# Arc welding robot arm for public rail workshops

## Who and why
- State rail workshops repair wagon frames and boxes. They buy by open tender and keep their machines for ten years or more.
- They need a floor-mounted six-axis arc welding robot that carries its own wire feeder, wire spool and torch.
- Volume: 300 a year.

## What it must do
- Carry 10 kg, torch included, with its centre up to 100 mm ahead of the tool flange and 50 mm off the flange's axis.
- Reach 2050 mm from the first axis to the wrist centre.
- Swing at least 140 degrees each way on the first axis.
- Turn at 180 deg/s or more on the three main axes, and 240 deg/s on the wrist axes.
- Pass its forearm 600 mm deep into a frame opening 300 mm wide and 250 mm high, with nothing that catches.
- Return the wire tip to a taught point within 0.15 mm.

## What it must fit
- Existing floor plates: four M16 screws on 264 x 208 mm.
- Tools to ISO 9409-1-63-4-M6.
- Spools to EN ISO 544 S 300, with 15 kg of 1.2 mm wire.
- Supply: 220 V, 6 kW.
- Forklift tines up to 100 x 45 mm, for moves between bays.
- Mass: at most 260 kg without wire.

## Where it works
- Guarded cell, two shifts, 0 to 45 °C, spatter and grinding dust.
- Safety to ISO 10218-1.

## Upkeep
- Workshop fitters change belts and the encoder battery without opening a gear room.
- Belts, bearings and seals are ordered by standard designation, from more than one supplier.

## Cost and maker
- Works cost: at most 13,000 euros, with tooling spread over three years.
- The maker is a machine builder with machining, sheet metal, welding, painting and assembly. It buys from foundries, die casters, forges, moulders, gear cutters and drive makers.

## Design

## What the load does to each axis

The worst case is the arm stretched level with the full load. I budget 28 kg for the lower arm, 28 for the elbow with the feeder, 16 for the forearm and 6 for the wrist with its torch. The 10 kg load comes on top, so the torch is counted twice, on the safe side.

- J2 (shoulder): (28 x 0.42 + 28 x 0.90 + 16 x 1.58 + 6 x 1.91 + 10 x 2.12) x 9.81 = 930 N m.
- J3 (elbow): (16 x 0.68 + 6 x 1.02 + 10 x 1.22) x 9.81 = 290 N m.
- J5, and J4 with the wrist bent sideways: 98 N x 0.215 m = 21 N m, plus about 2 for the wrist.
- J6: 98 N x 0.05 m = 5 N m.

J1 lifts nothing. It only starts and stops the mass.

## Where wire, cable and motors go

Reach is 140 mm from J1 to the shoulder, 895 mm of lower arm, and √(215² + 992²) = 1015 mm to the wrist: 2050 mm.

| Question | Options | Choice |
|---|---|---|
| Spool, 16 kg full | On the elbow: 16 x 9.81 x 0.90 = 141 N m more, so J2 needs 1070 N m. On the turret: nothing | Turret |
| Feeder | On the turret: the wire is pushed the length of the lower arm as well. Behind the elbow: a short push | Elbow |
| Torch cable | Outside: its loop over the wrist needs more than the 40 mm or so left in the frame opening. Inside: every joint it passes must be hollow | Inside |
| Elbow drive | Low down, with a parallel link: unloads J2, but adds a link and pivots. On the elbow: J2 still holds 930 N m | On the elbow |
| J5 and J6 motors | Behind the elbow, with nested shafts: these fill the cable's way. In the forearm, with belts at its sides | Forearm |
| J6 gearing | In line with the flange: the motor blocks the cable. On the J5 axis, with a bevel pair | Bevel pair |

The torch cable therefore runs from the feeder through J4, along the forearm, over the J5 axis and down J6. J4's guide has a 30 mm mouth for the 16 mm torch cable, two 7 mm motor leads and a 3 mm sensor lead. J6 has a 40 mm bore.

## Six drives

| Axis | Motor | Ratio | Motor rpm at joint speed / limit | Weight, N m | Rated / peak, N m |
|---|---|---|---|---|---|
| J1 | 2 kW | 132.8 | 4490 / 4500 | 0 | 490 / 1225 |
| J2 | 3 kW | 121 | 4090 / 4500 | 930 | 980 / 2700 |
| J3 | 1 kW | 126 | 4490 / 5000 | 290 | 340 / 1020 |
| J4 | 400 W | 83.3 | 5440 / 6500 | 23 | 76 / 216 |
| J5 | 200 W | 80 | 3680 / 6500 | 23 | 34 / 74 |
| J6 | 200 W | 80 | 6080 / 6500 | 5 | 17 / 36 |

J1 to J3 have cycloidal reducers; J4 to J6 have strain wave units. J1's motor stands beside the axis and drives a 70-tooth centre gear with a 29-tooth pinion, so the reducer's bore stays free for cables. That reducer's roller bearing allows 4400 N m of tilt. I estimate 3100 N m at J2's peak torque with the arm stretched. At the floor, with the arm out to one side, this is 3100 / 0.208 / 2 = 7.5 kN on each M16 screw of one row. With the arm toward a corner, one screw takes about 9.5 kN.

The J6 bevel pair has 30 and 48 teeth. Shims set its backlash to 0.03 mm. At the wheel's 36 mm pitch radius, with the contact tip 87 mm off the axis, that is 0.07 mm at the tip. It takes about half of the permitted error.

## Iron below the shoulder, aluminium above it

J2 has 980 - 930 = 50 N m to spare, which pays for under 6 kg at the elbow. Iron is 2.7 times as heavy as aluminium, so the castings beyond J2 are A356. Base and turret add nothing to J2's load and are iron.

The cost aim settles the casting process. A metal die for each large shape would be spread over only 900 arms in three years. Sand patterns cost less and allow cores. In return the shapes need 1.5 degrees of draft and usually 3 mm of stock on machined faces. The forearm's roof is thickened inside, so that metal can feed the pad on its neck.

| Pieces | Material | Process |
|---|---|---|
| Base, turret | Cast iron | Sand cast, milled |
| Lower arm, elbow, forearm, wrist body, cast covers | A356-T6 | Sand cast, milled |
| Trunnions, J4 shaft | C45 | Turned |
| Pinion shaft, tool flange, stop posts | 42CrMo4 | Turned; keyways milled |
| J1 gear and pinion | 16MnCr5 | Turned, hobbed, hardened |
| Pulleys, reducer covers | 6061-T6 | Turned; pulley grooves milled |
| Feeder case, brackets, fork loops | Steel sheet | Laser cut, bent |
| Spool covers | ABS | Thermoformed, routed |
| Torch adapter | Phenolic laminate | Turned; it insulates the torch |
| Gaskets | Silicone, 1 mm | Laser cut |

The lower arm's walls are mostly 8 to 12 mm. A 20 mm web on its back runs from the lower hub to the stop post, where J1's starts bend the arm sideways.

## Stops that give way in a crash

J1 to J3 have padded stops just outside their working ranges. J1's striker is an S355 bar hanging from the turret. At the drive's peak it sees 1225 / 0.130 = 9.4 kN. With a lever of 108 mm and a section modulus of 3230 mm³, that is about 315 MPa, below the 345 MPa yield of S355 at this thickness. J1's driver is held to this torque for that reason.

A crash at full speed and load brings an estimated 915 J and bends the bar. A striker that stayed straight would pass the blow on to the castings, so I let it bend and be changed.

J2's post stands at a radius of 160 mm. The motor could push there with 2900 / 0.160 = 18 kN. The stretched arm's weight can add 930 / 0.160 = 6 kN. Together that is 24 kN, and the stops are sized for 23 kN. J2's driver is therefore held to 2700 N m, which gives (2700 + 930) / 0.160 = 22.7 kN and makes J2's hardest starts a little slower; this extreme is still to be tested. The buyer's answer on spares, asked for in the last table, still holds up the release.

## Leads through a turning base

Two heavy connectors at the back of the base take power and signals. The leads are tied to a steel support, make one slack loop in the base, and rise through a 44 mm tube. About 0.9 m of lead takes J1's twist. A harness then runs inside the lower arm to a box on the elbow, where it divides.

## Building and servicing it

1. Join J1's reducer, ring, gear and turret, and bolt them to the base from below.
2. Fit the J1 and J2 drives, then the lower arm, then the elbow with its drives.
3. Build the wrist into the forearm's fork and shim the bevels. Draw both wrist belts tight with their motor plates, plug in the motors' leads, close the side covers, and bolt the forearm to J4.
4. Thread the harness and close the other covers.
5. Set the zeros with a pin gauge. Fit feeder, spool and torch, and fill the grease rooms through their ports.

The wrist belts lie under the side covers. The encoder cell sits on a door of its own in the base. Belts, ball bearings, shaft seals and O-rings are catalogue sizes.

## Check against the brief

| Target | Verdict |
|---|---|
| 10 kg load | Holding torque met by calculation on every axis but J2. There 930 of 980 N m rests on budgeted masses, and servo ratings usually hold only to 40 °C. Before release the parts must be weighed and the motor's rating at 45 °C obtained; if it falls short, J2 needs a larger motor. Castings and wrist bearings to be tested |
| Reach 2050 mm | Met: 2050 mm |
| J1 swing 140° each way | Met: 165°; life of the twisted leads to be tested |
| Speeds 180 and 240 deg/s | Met by the gearing: lowest 203 and 276. With the stretched arm and full load, J2 needs 930 x 3.14 = 2.9 kW at 180 deg/s, or about 3.4 kW with the 15% lost in the gears. That is above the 3 kW motor's continuous rating, so this short overload has to be checked on the maker's torque curve, then tested |
| Opening 300 x 250 mm, 600 mm deep | Met: forearm 224 x 167 mm, 813 mm long, with leads and torch cable within its outline |
| Wire tip within 0.15 mm | To be tested |
| Floor plate, tool flange, spool | Met: 18 mm holes for M16 on 264 x 208 mm; four M6 on a 63 mm circle, with a 6 mm pin; a 50.2 mm hub for bores from 50.5 mm, with room for 103 mm of width |
| 220 V, 6 kW | To be tested: motor ratings add up to 6.8 kW, so they cannot all run at full rating. The controller, which isn't in the model yet, must cap the robot's whole draw at 6 kW, which slows moves that load all axes at once and also J2's own hard starts: 2700 N m at 150 deg/s, or 2.62 rad/s, is 7.1 kW |
| Tines 100 x 45 mm | Met: windows 120 x 57 mm |
| 260 kg | Met on an estimate of 230 kg; to be weighed |
| Two shifts, ten years, heat, dust, spatter | To be tested; the life of reducers and bearings must first be worked out from a welding duty cycle |
| ISO 10218-1 | To be tested, once the risk assessment and the controller's safety functions are worked out; after a full-speed crash the striker or post is scrap |
| Belts and battery | Met for the battery, J5 and J6. To be tested for J4, whose belt goes round the cables, so that their 19 mm plugs must come out of the junction box one by one. An M25 gland's 23.5 mm hole would leave 4.5 mm beside a plug, too little for a 7 mm lead. The lead gland is therefore a split M32, whose 30 mm hole lets a plug out beside the other lines. The plug passes the belt cover's 30 mm mouth only after the 16 mm torch cable has left it, which is still to be tried |
| Standard spares | Met for belts, ball bearings, shaft seals and O-rings. Missed for the flat gaskets and the J4 cable tube's plastic bush, which are made to drawing, for the J6 roller bearing, which has only a trade size, and for the bearings inside the reducers. Question to the buyer: may gaskets and the bush be ordered by drawing, the J6 bearing by its size of 50 x 80 x 13 mm, and reducers as whole units? |
| 300 a year | Suits sand patterns and bar work |
| 13,000 euros | Not costed: parts, work and tooling have to be priced before release; sand castings, one motor frame for all three wrist axes and catalogue belts serve it |

design.py (build123d, millimetres) builds the pieces and their assembly, and ends with product, the parts list, where each made piece names the folder of its shop programs. Its other words: bodies: what moves as one, the first standing still; joins: how the copies of a body hold; joints: a tree, each at 0 in the pose drawn; couples: gears, screws, belts and cables; cables: drawn only; order: each copy with the way it comes from, and how far; show: about six seconds of the product at work; stands: false if it is held, hung or bolted down; mounted: what a wall, door or bench holds; yearly: how many are made in a year; spec: the ratings, loads, sizes and flows of such a product; drives: what moves each axis; tools: tool points with their payload; tolerances: datums, sizes and fits that matter, by piece. Part 1 of 5:

FILE: design.py
"""Six-axis arc welding robot, 10 kg payload, 2050 mm reach, with its wire feeder, spool holder and torch."""

import math
from bisect import bisect
from functools import cache
from itertools import accumulate
from typing import NamedTuple

from build123d import *


# ------------------------------------------------------------------ axes and links
SHOULDER = (140, 480)  # J2: forward of J1, and above the floor
ARM_LENGTH = 895
ELBOW_OFFSET = 215
FOREARM_LENGTH = 992
LEAN, RISE, DROOP = 13.8, 10.2, 1.3  # lower arm back from upright, forearm up from level, wrist past square
FEEDER_AT, FEEDER_TILT = (-41, 121), 3

FLOOR = Location()
ARM = Pos(SHOULDER[0], 0, SHOULDER[1]) * Rot(0, -LEAN, 0)
ELBOW = ARM * Pos(0, 0, ARM_LENGTH) * Rot(0, LEAN - RISE, 0)
FOREARM = ELBOW * Pos(0, 0, ELBOW_OFFSET)
WRIST = FOREARM * Pos(FOREARM_LENGTH, 0, 0) * Rot(0, DROOP, 0)
FEEDER_ON_ELBOW = Pos(FEEDER_AT[0], 0, FEEDER_AT[1]) * Rot(0, -FEEDER_TILT, 0)
FEEDER = ELBOW * FEEDER_ON_ELBOW

# ------------------------------------------------------------------ shop standards
STOCK = 3  # on cast faces that are machined
DRAFT = math.tan(math.radians(1.5))
LEAD = 0.5  # lead-in chamfer of seats and spigots
FIT = 0.02  # a spigot is this much under its bore, on the radius
PILOT_FIT = 0.01  # the h6 spigots of motors and reducers in their H7 registers, on the radius
RING_PRESS, RING_PLAY, KEY_PLAY = 0.02, 0.02, 0.08  # a bearing's inner ring on its m5 shaft, its outer ring floating in an H7 seat; a key in its D10 keyway
PITCH = {3: 0.5, 4: 0.7, 5: 0.8, 6: 1, 8: 1.25, 10: 1.5, 12: 1.5, 16: 1.5, 25: 1.5, 32: 1.5, 50: 1.5}
CLEARANCE = {3: 3.4, 4: 4.5, 5: 5.5, 6: 6.6, 8: 9, 10: 11, 16: 18}
HEAD = {3: (5.5, 2.5), 4: (7, 3), 5: (8.5, 4), 6: (10, 5), 8: (13, 6), 10: (16, 8)}  # ISO 4762: across, key
CORD, GLAND_WIDTH, GLAND_DEPTH = 2, 2.75, 1.55  # O-rings and their glands
GASKET_T, GASKET_GAP = 1, 0.8  # a cover's gasket, free and squeezed
DOWEL_D, DOWEL_LENGTH = 10, 24  # ISO 2338
ZERO_PIN = 4  # each joint has a reamed hole in either link, for the two pins of the gauge that sets its zero
DRILL_POINT = 0.3  # of a 118 degree drill, in diameters
CENTRE = [(0, 0)]


def polar(radius, angle, centre=(0, 0)):
    return (centre[0] + radius * math.cos(math.radians(angle)), centre[1] + radius * math.sin(math.radians(angle)))


def circle(across, count, centre=(0, 0), start=None):
    """A bolt circle; it straddles its axes unless a start angle is given."""
    start = 180 / count if start is None else start
    return [polar(across / 2, start + 360 * k / count, centre) for k in range(count)]


def grid(us, vs):
    return [(u, v) for u in us for v in vs]


def point(way, level, spot=(0, 0)):
    """A spot is (y, z) on a face across X, (x, z) across Y, and (x, y) across Z."""
    return {"X": (level, *spot), "Y": (spot[0], level, spot[1]), "Z": (*spot, level)}[way[1]]


def sign(way):
    return 1 if way[0] == "+" else -1


def on(way, level, spot=(0, 0)):
    """The place on a face that looks along way, with its own z pointing out of that face."""
    return Plane(point(way, level, spot), x_dir=(0, 1, 0) if way[1] == "X" else (1, 0, 0), z_dir=point(way, sign(way))).location


def across(axis, level=0):
    """The sketch plane across an axis, with coordinates as for a spot."""
    return Plane(on({"X": "+X", "Y": "-Y", "Z": "+Z"}[axis], level))


# ------------------------------------------------------------------ machined features
class Cut(NamedTuple):
    kind: str
    name: str
    way: str  # the tool comes from this side
    top: float
    floor: float
    size: object
    spots: list
    lead: float = 0
    cored: float = 0  # the hole that is there before this cut
    through: bool = False
    sunk: float = 0  # the lead-in begins this far below the top


def facing(name, way, level, corner, opposite, stock=STOCK):
    middle = [(a + b) / 2 for a, b in zip(corner, opposite)]
    return Cut("face", name, way, level + sign(way) * stock, level, [abs(a - b) for a, b in zip(corner, opposite)], [middle])


def pocket(name, way, top, floor, size, spots):
    """size: length, width, corner radius."""
    return Cut("pocket", name, way, top, floor, size, spots)


def recess(name, way, top, floor, d, spots=CENTRE, cored=0):
    return Cut("recess", name, way, top, floor, d, spots, 0, cored)


def seat(name, way, top, floor, d, spots=CENTRE, cored=0, lead=LEAD):
    """A fitted bore with a lead-in."""
    return Cut("seat", name, way, top, floor, d, spots, lead, cored)


def o_ring_gland(way, level, bore, spots=CENTRE, round_a_bore=True):
    """Round a bore, the spigot centres the ring; on a plain face, the gland's wall does."""
    size, cored = (bore + 2 * GLAND_WIDTH, bore - 1) if round_a_bore else (bore + 2 * CORD, 0)
    return recess("O-ring gland", way, level, level - sign(way) * GLAND_DEPTH, size, spots, cored)


def sealed_seat(name, way, top, floor, d, spots=CENTRE, cored=0):
    """A register with an O-ring's gland at its mouth."""
    return [seat(name, way, top, floor, d, spots, cored, 0.3)._replace(sunk=GLAND_DEPTH), o_ring_gland(way, top, d, spots)]


def drilled(name, way, top, floor, d, spots, through=True):
    return Cut("drill", name, way, top, floor, d, spots, through=through)


def reamed(name, way, top, floor, d, spots, through=True):
    return Cut("ream", name, way, top, floor, d, spots, through=through)


def zero_hole(way, level, spot, depth=6):
    return reamed("zero hole", way, level, level - sign(way) * depth, ZERO_PIN, [spot], through=False)


def counterbored(name, way, top, floor, d, spots):
    return Cut("counterbore", name, way, top, floor, d, spots)


def tapped(name, way, top, floor, d, spots, through=False):
    return Cut("tap", name, way, top, floor, d, spots, through=through)


def pilot_depth(cut):
    """A blind thread is drilled two pitches deeper than it is tapped."""
    return abs(cut.top - cut.floor) + (0 if cut.through else 2 * PITCH[cut.size])


def hollow_of(cut):
    """What one cut takes away, below z = 0."""
    depth = abs(cut.top - cut.floor)
    with BuildPart() as tool:
        if cut.kind in ("face", "pocket"):
            with BuildSketch():
                RectangleRounded(*cut.size) if cut.kind == "pocket" else Rectangle(*cut.size)
            extrude(amount=-depth)
        else:
            r = cut.size / 2
            mouth = [(r + cut.lead, -level) for level in sorted({0, cut.sunk})]
            wall = [*mouth, (r, -cut.sunk - cut.lead)] if cut.lead else [(r, 0)]
            end = [(0, -depth - DRILL_POINT * cut.size * (cut.name == "zero hole"))]
            if cut.kind == "tap" and not cut.through:
                core = r - PITCH[cut.size] / 2
                end = [(core, -depth), (core, -pilot_depth(cut)), (0, -pilot_depth(cut))]
            revolve(flat([(0, 0), *wall, (r, -depth), *end], Plane.XZ), Axis.Z)
    return tool.part


def machine(cuts):
    """Takes the cuts out of the part that is being built."""
    for cut in cuts:
        tool = hollow_of(cut)
        with Locations(*[on(cut.way, cut.top, spot) for spot in cut.spots]):
            add(tool, mode=Mode.SUBTRACT)


def threads(cuts):
    return [{"male": False, "d": cut.size, "pitch": PITCH[cut.size], "from": point(cut.way, cut.top, spot), "to": point(cut.way, cut.floor, spot)}
            for cut in cuts if cut.kind == "tap" for spot in cut.spots]


# ------------------------------------------------------------------ outlines and bodies
def outline(corners, inset=0):
    """A closed wire through corners (u, v) or (u, v, radius), drawn in by inset."""
    places = [Vector(c[0], c[1]) for c in corners]
    turn = math.copysign(1, sum(a.cross(b).Z for a, b in zip(places, places[1:] + places[:1])))
    runs = []
    for k, here in enumerate(places):
        come, go = (here - places[k - 1]).normalized(), (places[(k + 1) % len(places)] - here).normalized()
        bend = math.atan2(come.cross(go).Z, come.dot(go))
        inward = Vector(-(come + go).Y, (come + go).X).normalized() * turn
        here = here + inward * (inset / math.cos(bend / 2))
        if len(corners[k]) < 3:
            runs.append([here])
            continue
        hand = math.copysign(1, bend * turn)
        r = max(corners[k][2] - hand * inset, 0.5)
        reach = r * math.tan(abs(bend) / 2)
        runs.append([here - come * reach, here + inward * (hand * r * (1 / math.cos(bend / 2) - 1)), here + go * reach])
    edges = []
    for run, after in zip(runs, runs[1:] + runs[:1]):
        if len(run) == 3:
            edges.append(Edge.make_three_point_arc(*run))
        if (after[0] - run[-1]).length > 1e-6:
            edges.append(Edge.make_line(run[-1], after[0]))
    return Wire(edges)


def flat(corners, plane=Plane.XY):
    return plane * Face(outline(corners))


def oblong(u0, u1, v0, v1, r=0):
    return [(u, v, r) if r else (u, v) for u, v in ((u0, v0), (u1, v0), (u1, v1), (u0, v1))]


def prism(corners, axis, start, end):
    return Solid.extrude(flat(corners, across(axis, start)), Vector(point("+" + axis, end - start)))


def drafted(corners, axis, *levels):
    """A body through levels along an axis. It is widest at the first, and a level is a height or (height, inset)."""
    widest = levels[0]
    steps = sorted(step if isinstance(step, tuple) else (step, abs(step - widest) * DRAFT) for step in levels)
    return Solid.make_loft([across(axis, level) * outline(corners, inset) for level, inset in steps], ruled=True)


def spun(profile, axis="Z", spot=(0, 0)):
    """The body of a profile (radius, level) about an axis through a spot."""
    return on("+" + axis, 0, spot) * Solid.revolve(flat(profile, Plane.XZ), 360, Axis.Z)


def rod(d, axis, start, end, spot=(0, 0)):
    return spun(oblong(0, d / 2, start, end), axis, spot)


def boss(d, axis, start, end, spot=(0, 0), draft=DRAFT):
    return spun([(0, start), (d / 2, start), (d / 2 - abs(end - start) * draft, end), (0, end)], axis, spot)


def broken(profile, size=LEAD):
    """A turned profile with its square outside corners chamfered."""
    places = [Vector(*p) for p in profile]
    turn = math.copysign(1, sum(a.cross(b).Z for a, b in zip(places, places[1:] + places[:1])))
    out = []
    for k, here in enumerate(places):
        come, go = here - places[k - 1], places[(k + 1) % len(places)] - here
        if here.X and come.normalized().cross(go.normalized()).Z * turn > 0.99 and min(come.length, go.length) > 2.5 * size:
            out += [tuple(here - come.normalized() * size)[:2], tuple(here + go.normalized() * size)[:2]]
        else:
            out.append(profile[k])
    return out


def turned(profile, cuts=()):
    with BuildPart() as piece:
        revolve(flat(profile, Plane.XZ), Axis.Z)
        machine(cuts)
    return piece.part


def section(x, y0, y1, z0, z1, n, side):
    """A full oval across X, widest at z = 0 and leaning in from there. n: 2 an ellipse, 6 nearly square. side keeps the upper half."""
    y, half, edges = (y0 + y1) / 2, (y1 - y0) / 2, []
    for high in (z1,) if side else (z1, z0):
        lean = min(2 * DRAFT * abs(high), 0.6 * half)
        turns = [k * math.pi / 400 for k in range(401)]
        rise = [math.sin(t) ** (2 / n) if 0 < k < 400 else 0 for k, t in enumerate(turns)]
        fine = [Vector(x, y + (half - lean * r) * math.copysign(abs(math.cos(t)) ** (2 / n), math.cos(t)), high * r) for t, r in zip(turns, rise)]
        run = [0, *accumulate((b - a).length for a, b in zip(fine, fine[1:]))]
        spots = [(bisect(run, s := run[-1] * k / 12) - 1, s) for k in range(1, 12)]
        points = [fine[0], *(fine[i] + (fine[i + 1] - fine[i]) * ((s - run[i]) / (run[i + 1] - run[i])) for i, s in spots), fine[-1]]
        ways = [Vector(0, -lean, way * high).normalized() * (run[-1] / 12) for way in (1, -1)]
        edges.append(Edge.make_spline(points, ways, parameters=list(range(13)), scale=False))
    return Wire(edges + [Edge.make_line((x, y0, 0), (x, y1, 0))] if side else edges)


def even(rows, count):
    """Rows at even steps, on curves that pass through the given ones and never overshoot them."""
    steps = [math.hypot(b[0] - a[0], max(abs(v - u) for u, v in zip(a[1:4], b[1:4]))) for a, b in zip(rows, rows[1:])]
    rates = [[(v - u) / h for u, v in zip(a, b)] for a, b, h in zip(rows, rows[1:], steps)]
    slopes = [rates[0], *([2 * p * q / (p + q) if p * q > 0 else 0 for p, q in zip(a, b)] for a, b in zip(rates, rates[1:])), rates[-1]]
    out = []
    for i in range(count):
        s, k = i * sum(steps) / (count - 1), 0
        while k < len(steps) - 1 and s > steps[k]:
            s, k = s - steps[k], k + 1
        t, h = s / steps[k], steps[k]
        out.append([(1 + 2 * t) * (1 - t) ** 2 * a + t * (1 - t) ** 2 * h * p + t * t * (3 - 2 * t) * b + t * t * (t - 1) * h * q
                    for a, b, p, q in zip(rows[k], rows[k + 1], slopes[k], slopes[k + 1])])
    return out


def sculpted(rows, plane, side=False, count=20):
    """A smooth body along the plane's X through rows (x, from, to, half height, fullness)."""
    return Solid.make_loft([plane * section(x, y0, y1, -high, high, n, side) for x, y0, y1, high, n in even(rows, count)])


class Bend(NamedTuple):
    start: tuple  # the middle line of the bend in the flat; the flange lies to its left
    end: tuple
    angle: float
    radius: float


def k_factor(radius, t):
    return 0.38 if radius <= t else 0.43 if radius <= 3 * t else 0.5


def allowance(radius, t):
    """The flat length of a square bend."""
    return math.pi / 2 * (radius + k_factor(radius, t) * t)


def setback(radius, t):
    """From a square bend's middle line to where the outer face of either leg would lie in the flat."""
    return radius + t - allowance(radius, t) / 2


class Sheet(NamedTuple):
    t: float
    corners: list
    base: tuple
    bends: list = []
    holes: list = []  # (diameter, spots)
    windows: list = []
    cuts: list = []  # drilled and tapped after bending
    inset: float = 0  # of the outline from its corners


def blank(sheet):
    with BuildSketch() as cut_out:
        add(Face(outline(sheet.corners, sheet.inset)))
        for d, spots in sheet.holes:
            with Locations(*spots):
                Circle(d / 2, mode=Mode.SUBTRACT)
        for window in sheet.windows:
            add(flat(window), mode=Mode.SUBTRACT)
    return cut_out.sketch.face()


def folded(sheet):
    """The blank, with each flange turned about its bend. Bends are listed from the base outward."""
    t, frames, zones = sheet.t, [], []
    for bend in sheet.bends:
        along, wide = Vector(*bend.end) - Vector(*bend.start), allowance(bend.radius, t)
        frames.append((Plane(Vector(*bend.start), x_dir=along, z_dir=(0, 0, 1)).location, along.length, wide))
        zones.append(frames[-1][0] * flat(oblong(0, along.length, -wide / 2, wide / 2)))
    flats = blank(sheet).cut(*zones).faces() if zones else [blank(sheet)]
    which = lambda place: next(k for k, face in enumerate(flats) if face.is_inside(place))
    moves, solids = {which(Vector(*sheet.base)): Location()}, []
    for bend, (frame, length, wide) in zip(sheet.bends, frames):
        parent, child = (which((frame * Pos(length / 2, way * (wide / 2 + 0.01), 0)).position) for way in (-1, 1))
        high = t + bend.radius if bend.angle > 0 else -bend.radius
        hinge = Axis((0, -wide / 2, high), (math.copysign(1, bend.angle), 0, 0))
        solids.append(moves[parent] * frame * Solid.revolve(flat(oblong(0, length, 0, t), across("Y", -wide / 2)), abs(bend.angle), hinge))
        swing = Pos(0, -wide / 2, high) * Rot(bend.angle, 0, 0) * Pos(0, -wide / 2, -high)
        moves[child] = moves[parent] * frame * swing * frame.inverse()
    solids += [moves[k] * Solid.extrude(face, (0, 0, t)) for k, face in enumerate(flats)]
    with BuildPart() as piece:
        add(solids)
        machine(sheet.cuts)
    return piece.part


def half_tooth(radius, teeth, module, backlash):
    """Half the angle that an involute tooth of 20 degrees takes at a radius."""
    base = module * teeth / 2 * math.cos(math.radians(20))
    involute = lambda a: math.tan(a) - a
    return (math.pi / 2 - backlash / module) / teeth + involute(math.radians(20)) - involute(math.acos(min(base / radius, 1)))


def spur_outline(module, teeth, backlash):
    pitch = module * teeth / 2
    root, tip, blend = pitch - 1.25 * module, pitch + module, 0.3 * module
    radii = [root + blend + (tip - root - blend) * k / 5 for k in range(6)]
    flank = [(r, math.degrees(half_tooth(r, teeth, module, backlash))) for r in radii]
    foot = flank[0][1] + math.degrees(0.9 * blend / root)
    edges = []
    for k in range(teeth):
        at = lambda r, a: Vector(*polar(r, a + 360 * k / teeth))
        for hand in (-1, 1):
            edges.append(Edge.make_spline([at(r, hand * a) for r, a in flank]))
            edges.append(Edge.make_three_point_arc(at(root, hand * foot), at(root + 0.3 * blend, hand * (0.3 * foot + 0.7 * flank[0][1])), at(flank[0][0], hand * flank[0][1])))
        edges.append(Edge.make_three_point_arc(at(tip, -flank[-1][1]), at(tip, 0), at(tip, flank[-1][1])))
        edges.append(Edge.make_three_point_arc(at(root, foot), at(root, 180 / teeth), at(root, 360 / teeth - foot)))
    return Face(Wire(edges))


# ------------------------------------------------------------------ servo motors and reducers
class Servo(NamedTuple):
    frame: float
    length: float
    flange: float
    spigot: float
    circle: float
    screw: int
    shaft: float
    reach: float
    key: float  # DIN 6885, square
    end_screw: int
    pilot: float = 3  # the spigot's height


J1_SERVO = Servo(130, 198, 12, 110, 145, 8, 22, 55, 6, 6, 6)
J2_SERVO = Servo(130, 240, 12, 110, 145, 8, 22, 55, 6, 6, 6)
J3_SERVO = Servo(80, 152, 8, 70, 90, 6, 19, 35, 6, 5, 5)
J4_SERVO = Servo(60, 118, 7, 50, 70, 5, 14, 30, 5, 5)
WRIST_SERVO = Servo(60, 100, 7, 50, 70, 5, 11, 30, 4, 4)
SHAFT_SHOULDER = 8
REAR_SOCKET, REAR_SOCKET_HEIGHT = 17, 8  # M17, on the wrist motors' ends
J4_SOCKET = Rot(0, 0, -45) * on("+Y", 0.45 * J4_SERVO.frame, (0, 15 - J4_SERVO.length))  # M17, on a corner of the J4 motor


def servo_screws(servo, centre=(0, 0)):
    return circle(servo.circle, 4, centre)


def rotor_profile(servo, gap=0.0):
    """Shaft, magnet drum, brake disc and encoder disc."""
    r, drum, back = servo.shaft / 2 + gap / 10, 0.3 * servo.frame + gap, -servo.length
    steps = [(0.92 * back - gap, 0.89 * back + gap, drum / 2), (0.72 * back - gap, 0.68 * back + gap, drum), (0.58 * back - gap, 0.16 * back + gap, drum)]
    return [(0, 0.95 * back - gap), (r, 0.95 * back - gap), *[p for low, high, big in steps for p in ((r, low), (big, low), (big, high), (r, high))], (r, servo.pilot + 0.5), (r + 2, servo.pilot + 0.5),
            (r + 2, SHAFT_SHOULDER), (r, SHAFT_SHOULDER), (r, servo.reach - LEAD), (r - LEAD, servo.reach), (0, servo.reach)]


def servo_case(servo):
    """The flange face is z = 0, the shaft points along +z, and the plugs stand toward +y."""
    half, big = servo.frame / 2, servo.frame > 100
    land, back = 0.62 * half, -0.74 * servo.length
    octagon = [(x, y) for a, b in ((1, 1), (-1, 1), (-1, -1), (1, -1)) for x, y in ((a * half, b * land), (a * land, b * half))[::a * b]]
    cap, spigot = 0.9 * half, servo.spigot / 2 - PILOT_FIT
    with BuildPart() as case:
        extrude(flat(oblong(-half, half, -half, half, 0.2 * half)), -servo.flange)
        add(prism(octagon, "Z", back, -servo.flange))
        add(spun([(0, -servo.length), (cap, -servo.length, 0.2 * half), (cap, back), (0, back)]))
        add(spun([(0, 0), (spigot, 0), (spigot, servo.pilot - LEAD), (spigot - LEAD, servo.pilot), (0, servo.pilot)]))
        machine([drilled("flange holes", "+Z", 0, -servo.flange, CLEARANCE[servo.screw], servo_screws(servo)),
                 recess("room for the screws", "-Z", -servo.length, -servo.flange, HEAD[servo.screw][0] + 2, servo_screws(servo))])
        if big:
            machine([pocket("side panel", way, sign(way) * half, sign(way) * (half - 5), (50, 58, 2), [(0, back + 39)]) for way in ("+X", "-X")])
            with Locations(Pos(0, 0, back - 27)):
                with PolarLocations(cap, 48):
                    Box(5, 3.5, 20, mode=Mode.SUBTRACT)  # cooling grooves
            add(prism(oblong(-20, 20, back - 30, back + 10, 4), "Y", cap - 8, half + 22))  # power and brake socket
            add(rod(28, "Y", half + 22, half + 50, (0, back - 10)))
            add(prism(oblong(-30, 12, -servo.length + 2, -servo.length + 26, 3), "Y", cap - 22, half + 8))  # encoder socket
            add(rod(17, "Y", half + 8, half + 24, (-12, -servo.length + 14)))
        elif servo is WRIST_SERVO:
            add(rod(REAR_SOCKET, "Z", -servo.length - REAR_SOCKET_HEIGHT, -servo.length))  # keyed socket for power, brake and encoder
        elif servo is J4_SERVO:
            add(J4_SOCKET * rod(REAR_SOCKET, "Z", -3, REAR_SOCKET_HEIGHT))  # keyed socket for power, brake and encoder
        else:
            add(prism(oblong(-9, 9, -servo.length + 4, back, 2), "Y", cap - 6, half))  # keyed socket for power, brake and encoder
        add(spun(rotor_profile(servo, 0.5)), mode=Mode.SUBTRACT)
    return case.part


def shaft_end(servo):
    return [tapped("end thread", "+Z", servo.reach, servo.reach - 3.5 * servo.end_screw, servo.end_screw, CENTRE)]


def servo_rotor(servo):
    r = servo.shaft / 2
    with BuildPart() as rotor:
        add(spun(rotor_profile(servo)))
        add(prism(oblong(-servo.key / 2, servo.key / 2, 0.45 * servo.reach, servo.reach - 2, servo.key / 2 - 0.1), "X", r - 1, r + 0.4 * servo.key))
        machine(shaft_end(servo))
    return rotor.part


def key_top(servo):
    return servo.shaft / 2 + 0.4 * servo.key + 0.3


def keyway(servo, start, end, play=KEY_PLAY):
    return prism(oblong(0, key_top(servo), -(servo.key + play) / 2, (servo.key + play) / 2), "Z", start, end)


class Reducer(NamedTuple):
    """Radii and levels from the case's mounting face, z = 0; the output looks along +z."""
    flange: tuple  # radius, from, to
    front: tuple  # radius, to
    back: tuple  # radius, from
    output: tuple  # radius, from, face
    bore: float
    case_screws: tuple  # size, spots
    output_screws: tuple  # size, depth, spots
    journal: tuple = ()  # radius, from, to: where the input runs in the output
    dowels: list = []  # in the output's face


def reducer_case(unit):
    (big, low, high), (front, tip), (back, tail), inner = unit.flange, unit.front, unit.back, unit.output[0] + 0.05
    size, spots = unit.case_screws
    big, front, back = (r - PILOT_FIT for r in (big, front, back))
    profile = [(inner, tail), (back, tail), (back, low), (big, low), (big, high), (front, high), (front, tip), (inner, tip)]
    return turned(broken(profile), [drilled("case holes", "+Z", high, low, CLEARANCE[size], spots)])


def output_threads(unit):
    size, depth, spots = unit.output_screws
    return [tapped("output threads", "+Z", unit.output[2], unit.output[2] - depth, size, spots)]


def journal_groove(unit):
    if not unit.journal:
        return []
    r, low, high = unit.journal
    return [(unit.bore, high + 0.05), (r + 0.05, high + 0.05), (r + 0.05, low - 0.05), (unit.bore, low - 0.05)]


def output_ring(unit):
    r, tail, face = unit.output
    return broken(oblong(unit.bore, r - PILOT_FIT, tail, face) + journal_groove(unit))


def reducer_output(unit):
    face = unit.output[2]
    dowel_holes = [reamed("dowel hole", "+Z", face, face - DOWEL_LENGTH / 2, DOWEL_D, unit.dowels, through=False)] if unit.dowels else []
    return turned(output_ring(unit), output_threads(unit) + dowel_holes)


def input_gear(servo, sleeve, stem, end):
    # A cycloidal reducer's input gear, in its motor's coordinates; the teeth at its tip are left undrawn
    with BuildPart() as gear:
        add(spun(broken([(servo.shaft / 2 + FIT, SHAFT_SHOULDER), (sleeve, SHAFT_SHOULDER), (sleeve, servo.reach + 3), (stem, servo.reach + 3), (stem, end), (CLEARANCE[servo.end_screw] / 2, end),
                         (CLEARANCE[servo.end_screw] / 2, servo.reach), (servo.shaft / 2 + FIT, servo.reach)])))
        add(keyway(servo, SHAFT_SHOULDER, servo.reach), mode=Mode.SUBTRACT)
    return gear.part


@cache
def cap_screw(size, length):
    """ISO 4762."""
    head, key = HEAD[size]
    tip = min(0.6, 0.12 * size)
    with BuildPart() as screw:
        add(spun([(0, -length), (size / 2 - tip, -length), (size / 2, tip - length), (size / 2, 0), (head / 2, 0), (head / 2, 0.9 * size), (head / 2 - 0.1 * size, size), (0, size)]))
        with BuildSketch(Plane.XY.offset(size)):
            RegularPolygon(key / 2, 6, major_radius=False)
        extrude(amount=-0.55 * size, mode=Mode.SUBTRACT)
    return screw.part


@cache
def set_screw(size, length):
    """ISO 4026."""
    with BuildPart() as screw:
        add(spun([(0, -length), (0.38 * size, -length), (size / 2, 0.12 * size - length), (size / 2, 0), (0, 0)]))
        with BuildSketch():
            RegularPolygon(size / 4, 6, major_radius=False)
        extrude(amount=-0.39 * length, mode=Mode.SUBTRACT)
    return screw.part


def o_ring(bore):
    with BuildPart() as ring:
        Torus((bore + CORD) / 2, CORD / 2)
    return ring.part


def ring(bore, outside, high):
    """A washer, shim or sleeve."""
    return turned(oblong(bore / 2, outside / 2, 0, high))


def make_dowel():
    return turned(broken(oblong(0, DOWEL_D / 2, 0, DOWEL_LENGTH)))


def lip_seal(shaft, outer, width):
    """DIN 3760 form A at its free sizes; it opens toward the grease, along +z."""
    r, big = shaft / 2, outer / 2 + 0.1
    return turned([(r + 0.4, 1), (r + 1.5, 0), (big, 0), (big, width), (big - 1.5, width), (big - 1.5, 2), (r + 2.5, 2), (r + 2, width - 1.5), (r - 0.4, width - 2.5)])


def bearing_ring(size, outer):
    # One ring of a sealed bearing (bore, outside, width); rolling parts and seals are left undrawn
    bore, outside, width = size
    middle = (bore + outside) / 4
    return turned(broken(oblong(middle + 0.03, outside / 2, 0, width) if outer else oblong(bore / 2, middle - 0.03, 0, width), 0.3))


# ================================================================== base
BASE_TOP, FOOT_HEIGHT = 145, 24
BASE_SIDE, FOOT_END, SKIRT_END = 127, 172, 157
BASE_BELL = [(156, 20), (146, 34, 60), (137, 62, 300), (128, 104, 400), (123, BASE_TOP + STOCK)]
BASE_ROOM = [(128, -STOCK), (127, 40, 60), (108, 108, 14)]
BASE_DECK = 111  # underside of the plate that carries J1
BOX_END, BOX_HALF, BOX_WALL = -172, 60, 12
ANCHORS = grid((-132, 132), (-104, 104))  # M16
FOOT_DOWELS = grid((-156, 156), (-88, 88))
LOOP_MIDDLE, LOOP_SPAN, LOOP_SCREW_SPAN, LOOP_SCREW_HEIGHTS = 9, 88, 46, (17, 42)
LOOP_SCREWS = grid((LOOP_MIDDLE - LOOP_SCREW_SPAN, LOOP_MIDDLE + LOOP_SCREW_SPAN), LOOP_SCREW_HEIGHTS)
PLATE_SCREWS = grid((-54, 54), (22, 78, 134))
STOP_SCREWS, STOP_DOWELS = grid((-161,), (-12, 12)), grid((-161,), (-27, 27))
GREASE_ANGLE, GREASE_HEIGHT, GREASE_RISER, GREASE_MOUTH, GREASE_SPOT_FACE = -70, 122, 32, 124, 24
GREASE_RING = (10.2, 14, 1)  # DIN 7603 A
PORT, PORT_PLUG = 12, 10  # the other grease ports: thread, and length of their plugs
BASE_MARKS = grid((-9, 9), (134,))
SUPPORT_FACE, SUPPORT_SCREWS, EARTH_AT = -130, grid((12, 32), (116,)), (-32, 116)
BONDING_POINT = (-149, 58)  # a thread for the cell's bonding strap
FLOOR_SIZE, FLOOR_LEVEL, FLOOR_SCREWS = (280, 232, 80), 7, grid((-97, 97), (-97, 97))  # the floor plate's seat in the sole
# The battery door lies on a boss on the far side of the connector box. Its screws are measured from its middle
DOOR_FACE, DOOR_AT, DOOR_SIZE, DOOR_WINDOW, DOOR_SCREWS = 76, (-136.5, 82), (52, 108, 8), (42, 88, 9), grid((-15, 15), (-49, 49))

J1_LEVEL = 197  # the case's mounting face
J1_CASE_SCREWS = [polar(101.5, quarter + step) for quarter in (0, 90, 180, 270) for step in (-24, 0, 24) if quarter + step != 90]  # the pinion stands in the gap
J1_OUTPUT_SCREWS = circle(118, 12, start=GREASE_ANGLE + 15)  # the grease way passes between two
mirrored = lambda spots: [(u, -v) for u, v in spots]
from_behind = lambda corners: [(-c[0], *c[1:]) for c in corners]
# J1's roller main bearing allows 4400 N m of tilt; the stretched arm puts 3100 on it at J2's peak torque
J1_REDUCER = Reducer((110, 0, 40), (91, 56), (91, -19), (75, -31, 64), 38, (10, mirrored(J1_CASE_SCREWS)), (10, 22, mirrored(J1_OUTPUT_SCREWS)), (45, 0, 32))
J1_INPUT_BORE = 62
J1_OUTPUT = J1_LEVEL - J1_REDUCER.output[2]
J1_TUBE_D, J1_TUBE_BORE, J1_TUBE_TOP, J1_TUBE_PRESS = 50, 44, 300, 0.08
HUB_RINGS = {"J1": 80, "J2": 70, "J3": 40}  # O-rings on the carriers' faces, inside their screws

BASE_CUTS = [
    reamed("dowel holes", "+Z", FOOT_HEIGHT, 0, 8, FOOT_DOWELS),
    facing("sole", "-Z", 0, (-FOOT_END - 6, -BASE_SIDE - 7), (FOOT_END + 2, BASE_SIDE + 7)),
    recess("underside of the deck", "-Z", BASE_DECK - STOCK, BASE_DECK, 140),
    pocket("floor plate's seat", "-Z", 0, FLOOR_LEVEL, FLOOR_SIZE, CENTRE),
    tapped("floor plate screws", "-Z", FLOOR_LEVEL, FLOOR_LEVEL + 10, 4, FLOOR_SCREWS),
    facing("top", "+Z", BASE_TOP, (BOX_END - 6, -126), (130, 126)),
    recess("room for the reducer's case", "+Z", BASE_TOP, 138, 188, cored=136),
    seat("carrier's register", "+Z", 138, J1_OUTPUT, 2 * J1_REDUCER.output[0]),
    o_ring_gland("+Z", J1_OUTPUT, HUB_RINGS["J1"], round_a_bore=False),
    seat("cable tube's seat", "+Z", J1_OUTPUT - GLAND_DEPTH, BASE_DECK, J1_TUBE_D),
    drilled("carrier screws", "+Z", J1_OUTPUT, BASE_DECK, CLEARANCE[10], J1_OUTPUT_SCREWS),
    drilled("grease way", "+Z", J1_OUTPUT, GREASE_HEIGHT, 6, [polar(GREASE_RISER, GREASE_ANGLE)], through=False),
    tapped("stop screws", "+Z", BASE_TOP, BASE_TOP - 14, 8, STOP_SCREWS, through=True),
    reamed("stop dowels", "+Z", BASE_TOP, BASE_TOP - 14, DOWEL_D, STOP_DOWELS),
    drilled("anchor holes", "+Z", FOOT_HEIGHT, 0, CLEARANCE[16], ANCHORS),
    counterbored("anchor spot faces", "+Z", FOOT_HEIGHT + 2, FOOT_HEIGHT - 2, 32, ANCHORS),
    *[cut for way in ("-Y", "+Y") for cut in (
        facing("side", way, sign(way) * BASE_SIDE, (-FOOT_END, 0), (FOOT_END, 125), stock=5),
        tapped("fork loop screws", way, sign(way) * BASE_SIDE, sign(way) * (BASE_SIDE - 18), 8, LOOP_SCREWS, through=True))],
    pocket("battery door's face", "+Y", DOOR_FACE + 28, DOOR_FACE, (DOOR_SIZE[0] + 20, DOOR_SIZE[1] + 20, 9), [(DOOR_AT[0] - 8, DOOR_AT[1] + 8)]),
    pocket("battery window", "+Y", DOOR_FACE, BOX_HALF - BOX_WALL - 6, DOOR_WINDOW, [DOOR_AT]),
    tapped("battery door screws", "+Y", DOOR_FACE, DOOR_FACE - 9, 3, [(DOOR_AT[0] + u, DOOR_AT[1] + v) for u, v in DOOR_SCREWS]),
    tapped("bonding point", "-Y", -BOX_HALF - 2, BOX_WALL - BOX_HALF, 5, [BONDING_POINT], through=True),
    facing("connector face", "-X", BOX_END, (-BOX_HALF - 3, 0), (BOX_HALF + 3, BASE_TOP), stock=5),
    tapped("connector plate screws", "-X", BOX_END, BOX_END + 10, 4, PLATE_SCREWS),
    pocket("cable support's seat", "-X", SUPPORT_FACE - 5, SUPPORT_FACE, (82, 26, 6), [(1, 113)]),
    tapped("cable support screws", "-X", SUPPORT_FACE, SUPPORT_FACE + 10, 5, SUPPORT_SCREWS),
    tapped("earth screw", "-X", SUPPORT_FACE, SUPPORT_FACE + 12, 6, [EARTH_AT]),
    tapped("zero gauge screws", "+X", 128, 118, 4, BASE_MARKS),
    zero_hole("+X", 128, (0, BASE_MARKS[0][1])),
]
GREASE_PORT = Rot(0, 0, GREASE_ANGLE) * on("+X", GREASE_MOUTH, (0, GREASE_HEIGHT))
GREASE_THREAD, GREASE_DEPTH = 12, GREASE_MOUTH - GREASE_RISER


@cache
def base_body():
    foot = [(SKIRT_END, 56, 14), (FOOT_END, 72, 14), (FOOT_END, BASE_SIDE + 4.8, 18)]
    half = foot + [(-x, y, r) for x, y, r in foot[::-1]]
    plan = half + [(x, -y, r) for x, y, r in half[::-1]]
    with BuildPart() as body:
        add(spun([(0, BASE_BELL[0][1]), *BASE_BELL, (0, BASE_TOP + STOCK)]))
        add(drafted(oblong(-200, 200, -BASE_SIDE - 4.3, BASE_SIDE + 4.3), "Z", 0, 160), mode=Mode.INTERSECT)
        add(drafted(plan, "Z", -STOCK, FOOT_HEIGHT - 1.5, (FOOT_HEIGHT, 2.2)))
        add(drafted(oblong(BOX_END - 5, -80, -BOX_HALF - 3, BOX_HALF + 3, 5), "Z", -STOCK, BASE_TOP + STOCK))
        add(drafted(oblong(BOX_END + 2, -80, 0, DOOR_FACE + 6, 5), "Z", -STOCK, BASE_TOP + STOCK))
        add(drafted(oblong(2 - FOOT_END, -150, -80, 80), "Z", -STOCK, FOOT_HEIGHT - 1.5))
        add(drafted(oblong(110, 128.5, -15, 15, 2), "Z", 88, BASE_TOP + STOCK))  # pad for the zero mark
        add(boss(144, "Z", BASE_TOP + STOCK, J1_OUTPUT + STOCK, draft=0.2), mode=Mode.SUBTRACT)
    return body.part


@cache
def base_room():
    inner = BOX_HALF - BOX_WALL
    with BuildPart() as room:
        add(spun([(0, -STOCK), *BASE_ROOM, (0, BASE_DECK - STOCK)]))
        add(drafted(oblong(-200, 200, -BASE_SIDE + 17, BASE_SIDE - 17), "Z", 0, -10, 160), mode=Mode.INTERSECT)
        add(prism([(BOX_END - 8, 14), (-80, 14), (-80, 102), (-132, 102, 8), (-132, BASE_TOP - 14, 8), (BOX_END - 8, BASE_TOP - 14)], "Y", -inner, inner))
    return room.part


def make_base():
    with BuildPart() as base:
        add(base_body())
        add(base_room(), mode=Mode.SUBTRACT)
        machine(BASE_CUTS)
        with Locations(GREASE_PORT):
            add(spun([(0, 5), (GREASE_SPOT_FACE / 2, 5), (GREASE_SPOT_FACE / 2, 0), (5, 0), (5, -GREASE_THREAD), (4.25, -GREASE_THREAD), (4.25, -GREASE_DEPTH), (0, -GREASE_DEPTH - 2.55)]), mode=Mode.SUBTRACT)
    return base.part


FLOOR_PLATE = Sheet(2, oblong(-FLOOR_SIZE[0] / 2, FLOOR_SIZE[0] / 2, -FLOOR_SIZE[1] / 2, FLOOR_SIZE[1] / 2, FLOOR_SIZE[2]), (0, 0), holes=[(CLEARANCE[4], FLOOR_SCREWS)], inset=1)


def make_floor_plate():
    # The cables' slack loop slides on it
    return folded(FLOOR_PLATE)


def make_grease_plug():
    with BuildPart() as plug:
        add(spun([(0, -8), (5, -8), (5, 0), (11, 0), (11, 4.5, 1), (7.5, 4.5), (7, 3.5), (6, 3.5), (6, 5), (0, 5)]))
        with BuildSketch(Plane.XY.offset(5)):
            RegularPolygon(2.5, 6, major_radius=False)
        extrude(amount=-5, mode=Mode.SUBTRACT)
    return plug.part


# Fork loops: the foot lies on z = 0, and the loop stands at x = LOOP_SPAN, measured from the middle between two loops.
LOOP_T, LOOP_RADIUS, LOOP_LOW, LOOP_HIGH, LOOP_REACH = 8, 10, 4, 104, 174
LOOP_WINDOW = (33, 153, 26, 83)


def loop_sheet(hand):
    line = LOOP_SPAN - setback(LOOP_RADIUS, LOOP_T)
    out = lambda height: line - setback(LOOP_RADIUS, LOOP_T) + height
    turn = lambda corners: [(c[0], hand * c[1], *c[2:]) for c in corners]
    corners = [(26, LOOP_LOW, 5), (out(LOOP_REACH), LOOP_LOW, 22), (out(LOOP_REACH), LOOP_HIGH, 22), (52, LOOP_HIGH, 4), (26, 42, 10)]
    window = oblong(out(LOOP_WINDOW[0]), out(LOOP_WINDOW[1]), *LOOP_WINDOW[2:], 8)
    ends = turn([(line, LOOP_HIGH), (line, LOOP_LOW)])[::hand]
    return Sheet(LOOP_T, turn(corners), (46, hand * 60), [Bend(*ends, 90, LOOP_RADIUS)], [(CLEARANCE[8], turn(grid((LOOP_SCREW_SPAN,), LOOP_SCREW_HEIGHTS)))], [turn(window)])


def make_fork_loop_right():
    return folded(loop_sheet(1))


def make_fork_loop_left():
    return folded(loop_sheet(-1))


# J1 stop: its nose stands in the striker's path behind the axis. Two dowels take the blow, and the nose bears twice the force that bends the striker.
STOP_HEIGHT, STOP_NOSE, STOP_PAD_T = 39, 6, 8
STOP_OUTLINE = [(-170, -36, 3), (-152, -36, 3), (-152, -14, 6), (-147, -STOP_NOSE, 6), (-127, -STOP_NOSE, 2), (-127, STOP_NOSE, 2), (-147, STOP_NOSE, 6), (-152, 14, 6), (-152, 36, 3), (-170, 36, 3)]
STOP_CUTS = [drilled("screw holes", "+Z", STOP_HEIGHT, 0, CLEARANCE[8], STOP_SCREWS), counterbored("heads", "+Z", STOP_HEIGHT, STOP_HEIGHT - 9, 14, STOP_SCREWS),
             reamed("dowel holes", "+Z", STOP_HEIGHT, 0, DOWEL_D, STOP_DOWELS)]
STOP_PAD = Sheet(STOP_PAD_T, oblong(-144, -128, 16, STOP_HEIGHT - 1, 2), (-136, 25))


def make_j1_stop():
    with BuildPart() as stop:
        extrude(flat(STOP_OUTLINE), STOP_HEIGHT, dir=(0, 0, 1))
        machine(STOP_CUTS)
    return stop.part


def make_j1_stop_pad():
    return folded(STOP_PAD)


# Connector plate, seen from inside the box: u is y, v is z.
class Connector(NamedTuple):
    at: tuple
    span: float  # of its screws; they stand 32 apart the other way


PLATE_T = 4
POWER_SOCKET, SIGNAL_SOCKET = Connector((-24.5, 76), 103), Connector((24.5, 93), 83)  # rectangular connectors of size 16 B and 10 B
socket_screws = lambda span, at=(0, 0): grid((at[0] - 16, at[0] + 16), (at[1] - span / 2, at[1] + span / 2))
SOCKET_SCREWS = [spot for at, span in (POWER_SOCKET, SIGNAL_SOCKET) for spot in socket_screws(span, at)]
SOCKET_WINDOWS = [oblong(y - 17.5, y + 17.5, z - span / 2 + 8.5, z + span / 2 - 8.5, 3) for (y, z), span in (POWER_SOCKET, SIGNAL_SOCKET)]
GAS_INLET_AT, GAS_INLET_THREAD, HOSE_D = (SIGNAL_SOCKET.at[0], 25), 14, 6
PLATE_OUTLINE = oblong(-BOX_HALF - 1, BOX_HALF + 1, 11, BASE_TOP - 2, 5)
CONNECTOR_PLATE = Sheet(PLATE_T, PLATE_OUTLINE, (5, 20), holes=[(CLEARANCE[4], PLATE_SCREWS), (GAS_INLET_THREAD + 0.5, [GAS_INLET_AT])], windows=SOCKET_WINDOWS,
                        cuts=[tapped("socket screws", "+Z", PLATE_T, 0, 4, SOCKET_SCREWS, True)])
PLATE_GASKET = Sheet(GASKET_T, PLATE_OUTLINE, (0, 138), holes=[(CLEARANCE[4], PLATE_SCREWS)], windows=[oblong(BOX_WALL - BOX_HALF, BOX_HALF - BOX_WALL, 14, BASE_TOP - 14, 1)])
# The cell and its board come out on a door of their own, while the plate and its heavy cables stay. It is seen from inside: u is x, v is z
BOARD_AT, BOARD_SIZE, BOARD_T, BOARD_LIFT = (0, -10.5), (38, 56), 1.6, 8
BOARD_HOLES, BOARD_CORNER = grid((-15, 15), (-24, 24)), 2
BOARD_PLUGS = {"cell": (-7, 12), "new cell": (7, 12), "encoders": (0, -16)}
BOARD_SCREWS = [(BOARD_AT[0] + u, BOARD_AT[1] + v) for u, v in BOARD_HOLES]
CELL_AT, CELL_SIZE, CELL_FLOOR = (0, 29.5), (14.5, 25), 3  # IEC size 1/2 AA
CELL_SCREWS = [(CELL_AT[0] - 15, CELL_AT[1]), (CELL_AT[0] + 15, CELL_AT[1])]
DOOR_OUTLINE, DOOR_OPENING = (oblong(-u / 2, u / 2, -v / 2, v / 2, r) for u, v, r in (DOOR_SIZE, DOOR_WINDOW))
BATTERY_DOOR = Sheet(PLATE_T, DOOR_OUTLINE, BOARD_AT, holes=[(CLEARANCE[3], DOOR_SCREWS)], cuts=[tapped("board spacers and cell clip", "+Z", PLATE_T, 0, 3, BOARD_SCREWS + CELL_SCREWS, True)])
DOOR_GASKET = Sheet(GASKET_T, DOOR_OUTLINE, (0, DOOR_SCREWS[0][1]), holes=[(CLEARANCE[3], DOOR_SCREWS)], windows=[DOOR_OPENING])


def make_connector_plate():
    return folded(CONNECTOR_PLATE)


def make_battery_door():
    return folded(BATTERY_DOOR)


def make_plate_gasket():
    return folded(PLATE_GASKET)


def make_door_gasket():
    return folded(DOOR_GASKET)

def bulkhead_socket(connector):
    """Bulkhead housing with its insert and two locking levers; the long side lies along y."""
    half = connector.span / 2 - 5
    with BuildPart() as socket:
        extrude(flat(oblong(-21.5, 21.5, -half - 10.5, half + 10.5, 4)), 4)
        add(prism(oblong(-21.5, 21.5, -half, half, 4), "Z", 4, 29))
        add(prism(oblong(-17, 17, 6.5 - half, half - 6.5, 2), "Z", -14, 0))
        for end in (-1, 1):
            lever = [(-22.5, 12, 5), (-2.5, 10, 5), (5.5, 20, 3), (21.5, 12, 1), (23.5, 27, 1), (7.5, 33, 4), (-4.5, 47, 5), (-16.5, 47, 4), (-6.5, 30, 5), (-22.5, 24, 5)]
            for x in (-23.5, 21.5):
                add(prism([(end * (half + v), z, r) for v, z, r in lever], "X", x, x + 2))
            add(prism([(end * (half + v), z) for v, z in ((13.5, 16), (21.5, 12), (23.5, 27), (13.5, 30))], "X", -22, 22))
        machine([drilled("screw holes", "+Z", 4, 0, CLEARANCE[4], socket_screws(connector.span)), recess("room for a key", "+Z", 50, 4, 8, socket_screws(connector.span))])
    return socket.part


def plug_hood(connector):
    half = connector.span / 2 - 5
    with BuildPart() as hood:
        add(prism([(-half, 29), (half, 29), (half, 62, 8), (half - 8.5, 108, 4), (8.5 - half, 108, 4), (-half, 62, 8)], "X", -21.4, 21.4))
        for way in ("-X", "+X"):
            add(prism([(12.5 - half, 70, 3), (half - 12.5, 70, 3), (half - 16.5, 102, 3), (16.5 - half, 102, 3)], "X", sign(way) * 20, sign(way) * 22), mode=Mode.SUBTRACT)
            for end in (-1, 1):
                add(rod(7, "X", sign(way) * 21, sign(way) * 24, (end * (half - 22.5), 40)))  # locking pins
    return hood.part


def make_battery_board():
    with BuildPart() as board:
        with BuildSketch():
            RectangleRounded(*BOARD_SIZE, BOARD_CORNER)
            with Locations(*BOARD_HOLES):
                Circle(1.6, mode=Mode.SUBTRACT)
        extrude(amount=BOARD_T)
    return board.part


SPACER_CUTS = [tapped("thread", "+Z", BOARD_LIFT, BOARD_LIFT - 5.5, 3, CENTRE)]


def make_board_spacer():
    with BuildPart() as spacer:
        with BuildSketch():
            RegularPolygon(2.75, 6, major_radius=False)
        extrude(amount=BOARD_LIFT)
        add(rod(3, "Z", -PLATE_T, 0))
        machine(SPACER_CUTS)
    return spacer.part


def make_cell_holder():
    """A slit cup whose lips snap over the cell."""
    r, top = CELL_SIZE[0] / 2, CELL_FLOOR + CELL_SIZE[1] + 0.1
    with BuildPart() as holder:
        extrude(flat(oblong(-19, 19, -9, 9, 4)), 2)
        add(spun([(0, 2), (9, 2), (9, top + 2), (r + 0.3, top + 2), (r - 0.5, top + 0.4), (r - 0.5, top), (r + 0.1, top), (r + 0.1, CELL_FLOOR), (0, CELL_FLOOR)]))
        add(prism(oblong(-4, 4, -10, 10), "Z", 8, top + 2), mode=Mode.SUBTRACT)
        machine([drilled("screw holes", "+Z", 2, 0, CLEARANCE[3], grid((-15, 15), (0,)))])
    return holder.part


def make_encoder_cell():
    return turned(broken(oblong(0, CELL_SIZE[0] / 2, 0, CELL_SIZE[1])))


def make_gas_inlet():
    """A bulkhead union with a push-in collet at each end."""
    r, hose = GAS_INLET_THREAD / 2, HOSE_D / 2
    with BuildPart() as union:
        with BuildSketch():
            RegularPolygon(8.5, 6, major_radius=False)
        extrude(amount=5)
        add(spun([(0, -22), (5, -22), (5, -19), (r, -19), (r, 5), (6, 5), (6, 10), (5, 10), (5, 13), (0, 13)]))
        add(spun([(0, -22), (hose, -22), (hose, -7), (2, -7), (2, -2), (hose, -2), (hose, 13), (0, 13)]), mode=Mode.SUBTRACT)
    return union.part


def make_gas_inlet_nut():
    with BuildPart() as nut:
        with BuildSketch():
            RegularPolygon(8.5, 6, major_radius=False)
            Circle(GAS_INLET_THREAD / 2, mode=Mode.SUBTRACT)
        extrude(amount=4)
    return nut.part


LUG_T, SPRING_WASHER = 1, (6.4, 14, 1.5)  # DIN 6796, pressed flat


def make_earth_lug():
    """DIN 46234 6-6, with its barrel along x."""
    with BuildPart() as lug:
        extrude(flat(oblong(-5.5, 11, -5.5, 5.5, 5.4)), LUG_T)
        add(rod(6, "X", 8, 17, (0, 3.1)))
        machine([drilled("screw hole", "+Z", LUG_T, 0, 6.5, CENTRE)])
    return lug.part


# Cable support: u is y, v is z. The leads are tied under its tongue, so that neither pull nor the twist of J1 reaches the contacts
SUPPORT_T, SUPPORT_LOW, SUPPORT_TONGUE, BUNDLE_HEIGHT = 4, 93, 14, 73
TIE_AT, TIE_WIDTH = -104, 4.8


def support_sheet():
    line = SUPPORT_LOW + setback(SUPPORT_T, SUPPORT_T)
    at = lambda x: line + setback(SUPPORT_T, SUPPORT_T) - (x - SUPPORT_FACE + SUPPORT_T)
    tongue = [(SUPPORT_TONGUE, at(TIE_AT + 6), 1), (SUPPORT_TONGUE + 4, at(TIE_AT + 6), 1), (SUPPORT_TONGUE + 4, at(TIE_AT + 11), 2)]
    corners = [(4, 124, 6), (40, 124, 6), (40, at(TIE_AT - 10), 4), (SUPPORT_TONGUE, at(TIE_AT - 4), 2), *tongue, *from_behind(tongue)[::-1], (-SUPPORT_TONGUE, at(TIE_AT - 8), 3), (4, at(TIE_AT - 14), 2)]
    return Sheet(SUPPORT_T, corners, (22, 110), [Bend((40, line), (4, line), 90, SUPPORT_T)], [(CLEARANCE[5], SUPPORT_SCREWS)])


def make_cable_support():
    return folded(support_sheet())


def make_cable_tie():
    top = SUPPORT_LOW + SUPPORT_T
    loop = [(-SUPPORT_TONGUE, top), (SUPPORT_TONGUE, top), (18.6, BUNDLE_HEIGHT, 3), (0, BUNDLE_HEIGHT - 21, 3.5), (-17.6, BUNDLE_HEIGHT - 10, 5.5), (-17.6, BUNDLE_HEIGHT + 9, 5.5)]
    with BuildPart() as tie:
        extrude(across("X") * Face(outline(loop, -1.3), [outline(loop)]), TIE_WIDTH, dir=(1, 0, 0))
        add(prism(oblong(-24, -18, BUNDLE_HEIGHT - 4, BUNDLE_HEIGHT + 4, 1), "X", -1.5, TIE_WIDTH + 1.5))
    return tie.part


# ================================================================== J1 and the turret
TURRET_FOOT, DECK, GEAR_ROOM_TOP, J1_SEAL_LEVEL = 223, 303, 279, 288
RING_LOW = J1_LEVEL - J1_REDUCER.flange[2]
RING_RADIUS, RING_SKIRT, RING_SPIGOT, RING_STEP = 118, J1_REDUCER.flange[0] + 0.3, J1_REDUCER.back[0], J1_LEVEL - J1_REDUCER.back[1] + 1
J1_RING = broken([(RING_SKIRT, RING_LOW), (RING_RADIUS, RING_LOW), (RING_RADIUS, TURRET_FOOT), (RING_SPIGOT - PILOT_FIT, TURRET_FOOT), (RING_SPIGOT - PILOT_FIT, TURRET_FOOT + 4), (RING_SPIGOT - 5, TURRET_FOOT + 4), (RING_SPIGOT - 5, RING_STEP),
                  (RING_SPIGOT, RING_STEP), (RING_SPIGOT, J1_LEVEL + GLAND_DEPTH), (RING_SPIGOT + GLAND_WIDTH, J1_LEVEL + GLAND_DEPTH), (RING_SPIGOT + GLAND_WIDTH, J1_LEVEL), (RING_SKIRT, J1_LEVEL)], 0.3)
J1_RING_CUTS = [drilled("case screws", "+Z", TURRET_FOOT, J1_LEVEL, CLEARANCE[10], J1_CASE_SCREWS), zero_hole("+X", RING_RADIUS, (0, RING_LOW + 7), 5)]
J1_TUBE = [(J1_TUBE_BORE / 2, BASE_DECK + 4), (23, BASE_DECK - 2), (25.5, BASE_DECK - 6), (27, BASE_DECK - 6), (27, BASE_DECK), ((J1_TUBE_D + J1_TUBE_PRESS) / 2, BASE_DECK), ((J1_TUBE_D + J1_TUBE_PRESS) / 2, J1_OUTPUT),
           (J1_TUBE_D / 2 - 0.05, J1_OUTPUT + 1), (J1_TUBE_D / 2 - 0.05, J1_TUBE_TOP - 2), (J1_TUBE_D / 2 - 1, J1_TUBE_TOP), (J1_TUBE_BORE / 2 + 1, J1_TUBE_TOP), (J1_TUBE_BORE / 2, J1_TUBE_TOP - 2)]
# The collar turns with the turret. Its rubber insert grips each cable clear of the tube's rim and shuts the tube.
COLLAR_SEAT, COLLAR_PRESS, COLLAR_LEVEL, COLLAR_TOP, COLLAR_BORE, INSERT_SQUEEZE = 54, 0.06, DECK + 9, 326, 46, 1
CABLE_COLLAR = broken([(21, J1_TUBE_TOP + 1), ((COLLAR_SEAT + COLLAR_PRESS) / 2, J1_TUBE_TOP + 1), ((COLLAR_SEAT + COLLAR_PRESS) / 2, COLLAR_LEVEL), (29, COLLAR_LEVEL), (29, COLLAR_TOP),
                       (COLLAR_BORE / 2, COLLAR_TOP), (COLLAR_BORE / 2, COLLAR_LEVEL + 2), (21, COLLAR_LEVEL + 2)])
HARNESS_D, POWER_D, ENCODER_D = 22, 11, 7
J1_BUNDLE = {"harness": (HARNESS_D, (0, -9)), "J1 motor": (POWER_D, (-7, 12)), "J2 motor": (POWER_D, (7, 12)), "J1 encoder": (ENCODER_D, (-16, 1)), "J2 encoder": (ENCODER_D, (16, 1))}
# Below the collar the harness has no sleeve: its two looms and its hose lie loose, and bend as tightly as the other leads
LOOMS = {"power loom": (10, (-4.5, -7)), "signal loom": (8, (5, -7)), "gas hose": (HOSE_D, (1, -15))}
# From the tie the leads go once round the base in a slack loop. With the tube, 0.9 m of them takes J1's twist, at about 180 degrees a metre
LOOP_REACH_IN_BASE, LOOP_FLOOR = (108, 93), 29
SLACK_LOOP = [(TIE_AT, 0), (TIE_AT + 34, 0), *(tuple(reach * v for reach, v in zip(LOOP_REACH_IN_BASE, polar(1, 115 - 44 * k))) for k in range(6)), (-90, -72), (-86, 0), (0, 0)]

MODULE, WHEEL_TEETH, PINION_TEETH, BACKLASH = 2, 70, 29, 0.08
J1_MOTOR_AT = (0, MODULE * (WHEEL_TEETH + PINION_TEETH) / 2)
WHEEL_LEVEL, WHEEL_WIDTH, WHEEL_BORE, WHEEL_HUB_RADIUS, WHEEL_SCREWS = 248, 14, 70, 50, circle(86, 6)
WHEEL_BLANK = broken([(WHEEL_BORE / 2, 0), (MODULE * (WHEEL_TEETH + 2) / 2, 0), (MODULE * (WHEEL_TEETH + 2) / 2, WHEEL_WIDTH), (WHEEL_BORE / 2, WHEEL_WIDTH)])
WHEEL_CUTS = [drilled("hub screws", "+Z", WHEEL_WIDTH, 0, CLEARANCE[6], WHEEL_SCREWS)]
PINION_FROM, PINION_TEETH_FROM, PINION_END = SHAFT_SHOULDER, 39, J1_SERVO.reach + 1  # along the motor's shaft
PINION_BLANK = broken([(J1_SERVO.shaft / 2 + FIT, PINION_FROM), (18, PINION_FROM), (18, PINION_TEETH_FROM), (MODULE * (PINION_TEETH + 2) / 2, PINION_TEETH_FROM),
                       (MODULE * (PINION_TEETH + 2) / 2, PINION_END), (J1_SERVO.shaft / 2 + FIT, PINION_END)])
END_WASHER = Sheet(3, oblong(-15, 15, -15, 15, 15), (9, 0), holes=[(CLEARANCE[6], CENTRE)])
J1_INPUT_CUTS = [tapped("gear screws", "+Z", WHEEL_LEVEL, WHEEL_LEVEL - 12, 6, WHEEL_SCREWS)]
J1_SEAL = (J1_TUBE_D, 68, 8)


def make_j1_ring():
    return turned(J1_RING, J1_RING_CUTS)


def make_j1_tube():
    return turned(J1_TUBE)


def make_cable_collar():
    return turned(CABLE_COLLAR)


def make_collar_insert():
    """At its free size."""
    return turned(oblong(0, COLLAR_BORE / 2 + INSERT_SQUEEZE, COLLAR_LEVEL + 2, COLLAR_TOP), [drilled(name, "+Z", COLLAR_TOP, COLLAR_LEVEL, d, [spot]) for name, (d, spot) in J1_BUNDLE.items()])


def make_j1_input():
    """The reducer's hollow input shaft."""
    r, bore, (collar, high, low) = J1_REDUCER.bore - 0.05, J1_INPUT_BORE / 2, J1_REDUCER.journal
    return turned(broken([(bore, J1_OUTPUT + 6), (r, J1_OUTPUT + 6), (r, J1_LEVEL - low), (collar, J1_LEVEL - low), (collar, J1_LEVEL - high), (r, J1_LEVEL - high), (r, WHEEL_LEVEL - 18), (WHEEL_HUB_RADIUS, WHEEL_LEVEL - 18),
                          (WHEEL_HUB_RADIUS, WHEEL_LEVEL), (WHEEL_BORE / 2 - FIT, WHEEL_LEVEL), (WHEEL_BORE / 2 - FIT, WHEEL_LEVEL + 8), (bore, WHEEL_LEVEL + 8)]), J1_INPUT_CUTS)


def make_centre_gear():
    with BuildPart() as gear:
        extrude(spur_outline(MODULE, WHEEL_TEETH, BACKLASH), WHEEL_WIDTH, dir=(0, 0, 1))
        add(spun(WHEEL_BLANK), mode=Mode.INTERSECT)
        machine(WHEEL_CUTS)
    return gear.part


def make_j1_pinion():
    with BuildPart() as pinion:
        extrude(Pos(0, 0, PINION_FROM) * spur_outline(MODULE, PINION_TEETH, BACKLASH), PINION_END - PINION_FROM, dir=(0, 0, 1))
        add(spun(PINION_BLANK), mode=Mode.INTERSECT)
        add(keyway(J1_SERVO, PINION_FROM, PINION_END), mode=Mode.SUBTRACT)
    return pinion.part


def make_end_washer():
    return folded(END_WASHER)


J2_LEVEL, J2_RIM, J2_MOTOR_FACE = -64, -82, 28
J2_REDUCER = Reducer((111, 0, 18), (90, 43), (93, -32), (78, -30, 48), 10.5, (10, circle(204, 16)), (10, 25, circle(116, 12)), dowels=[(46, 0)])
J2_CASE_SCREWS = circle(204, 16, SHOULDER)
TURRET_RADIUS, BARREL_RADIUS, CHEEK_NEAR = 122.5, 124, -55
BOWL = [(250, -122, 122, 122), (268, -116, 130, 119), (286, -108, 146, 114), (DECK, -99, 162, 108)]  # z, back, front, half width
CHEEK = [(-110, 262), (104, 262), (160, 294, 90), (196, 332, 200), (252, 432), (140, 520), (30, 533)]
CHEEK_WINDOW = [(-72, DECK + 9, 4), (80, DECK + 9, 5), (80, 364, 8), (38, 398, 60), (-17, 420, 6)]
CHEEK_POCKET, CHEEK_POCKET_FLOOR = [(112, DECK + 24, 6), (160, DECK + 24, 6), (176, 358, 4), (150, 353, 60), (112, 354, 6)], -34
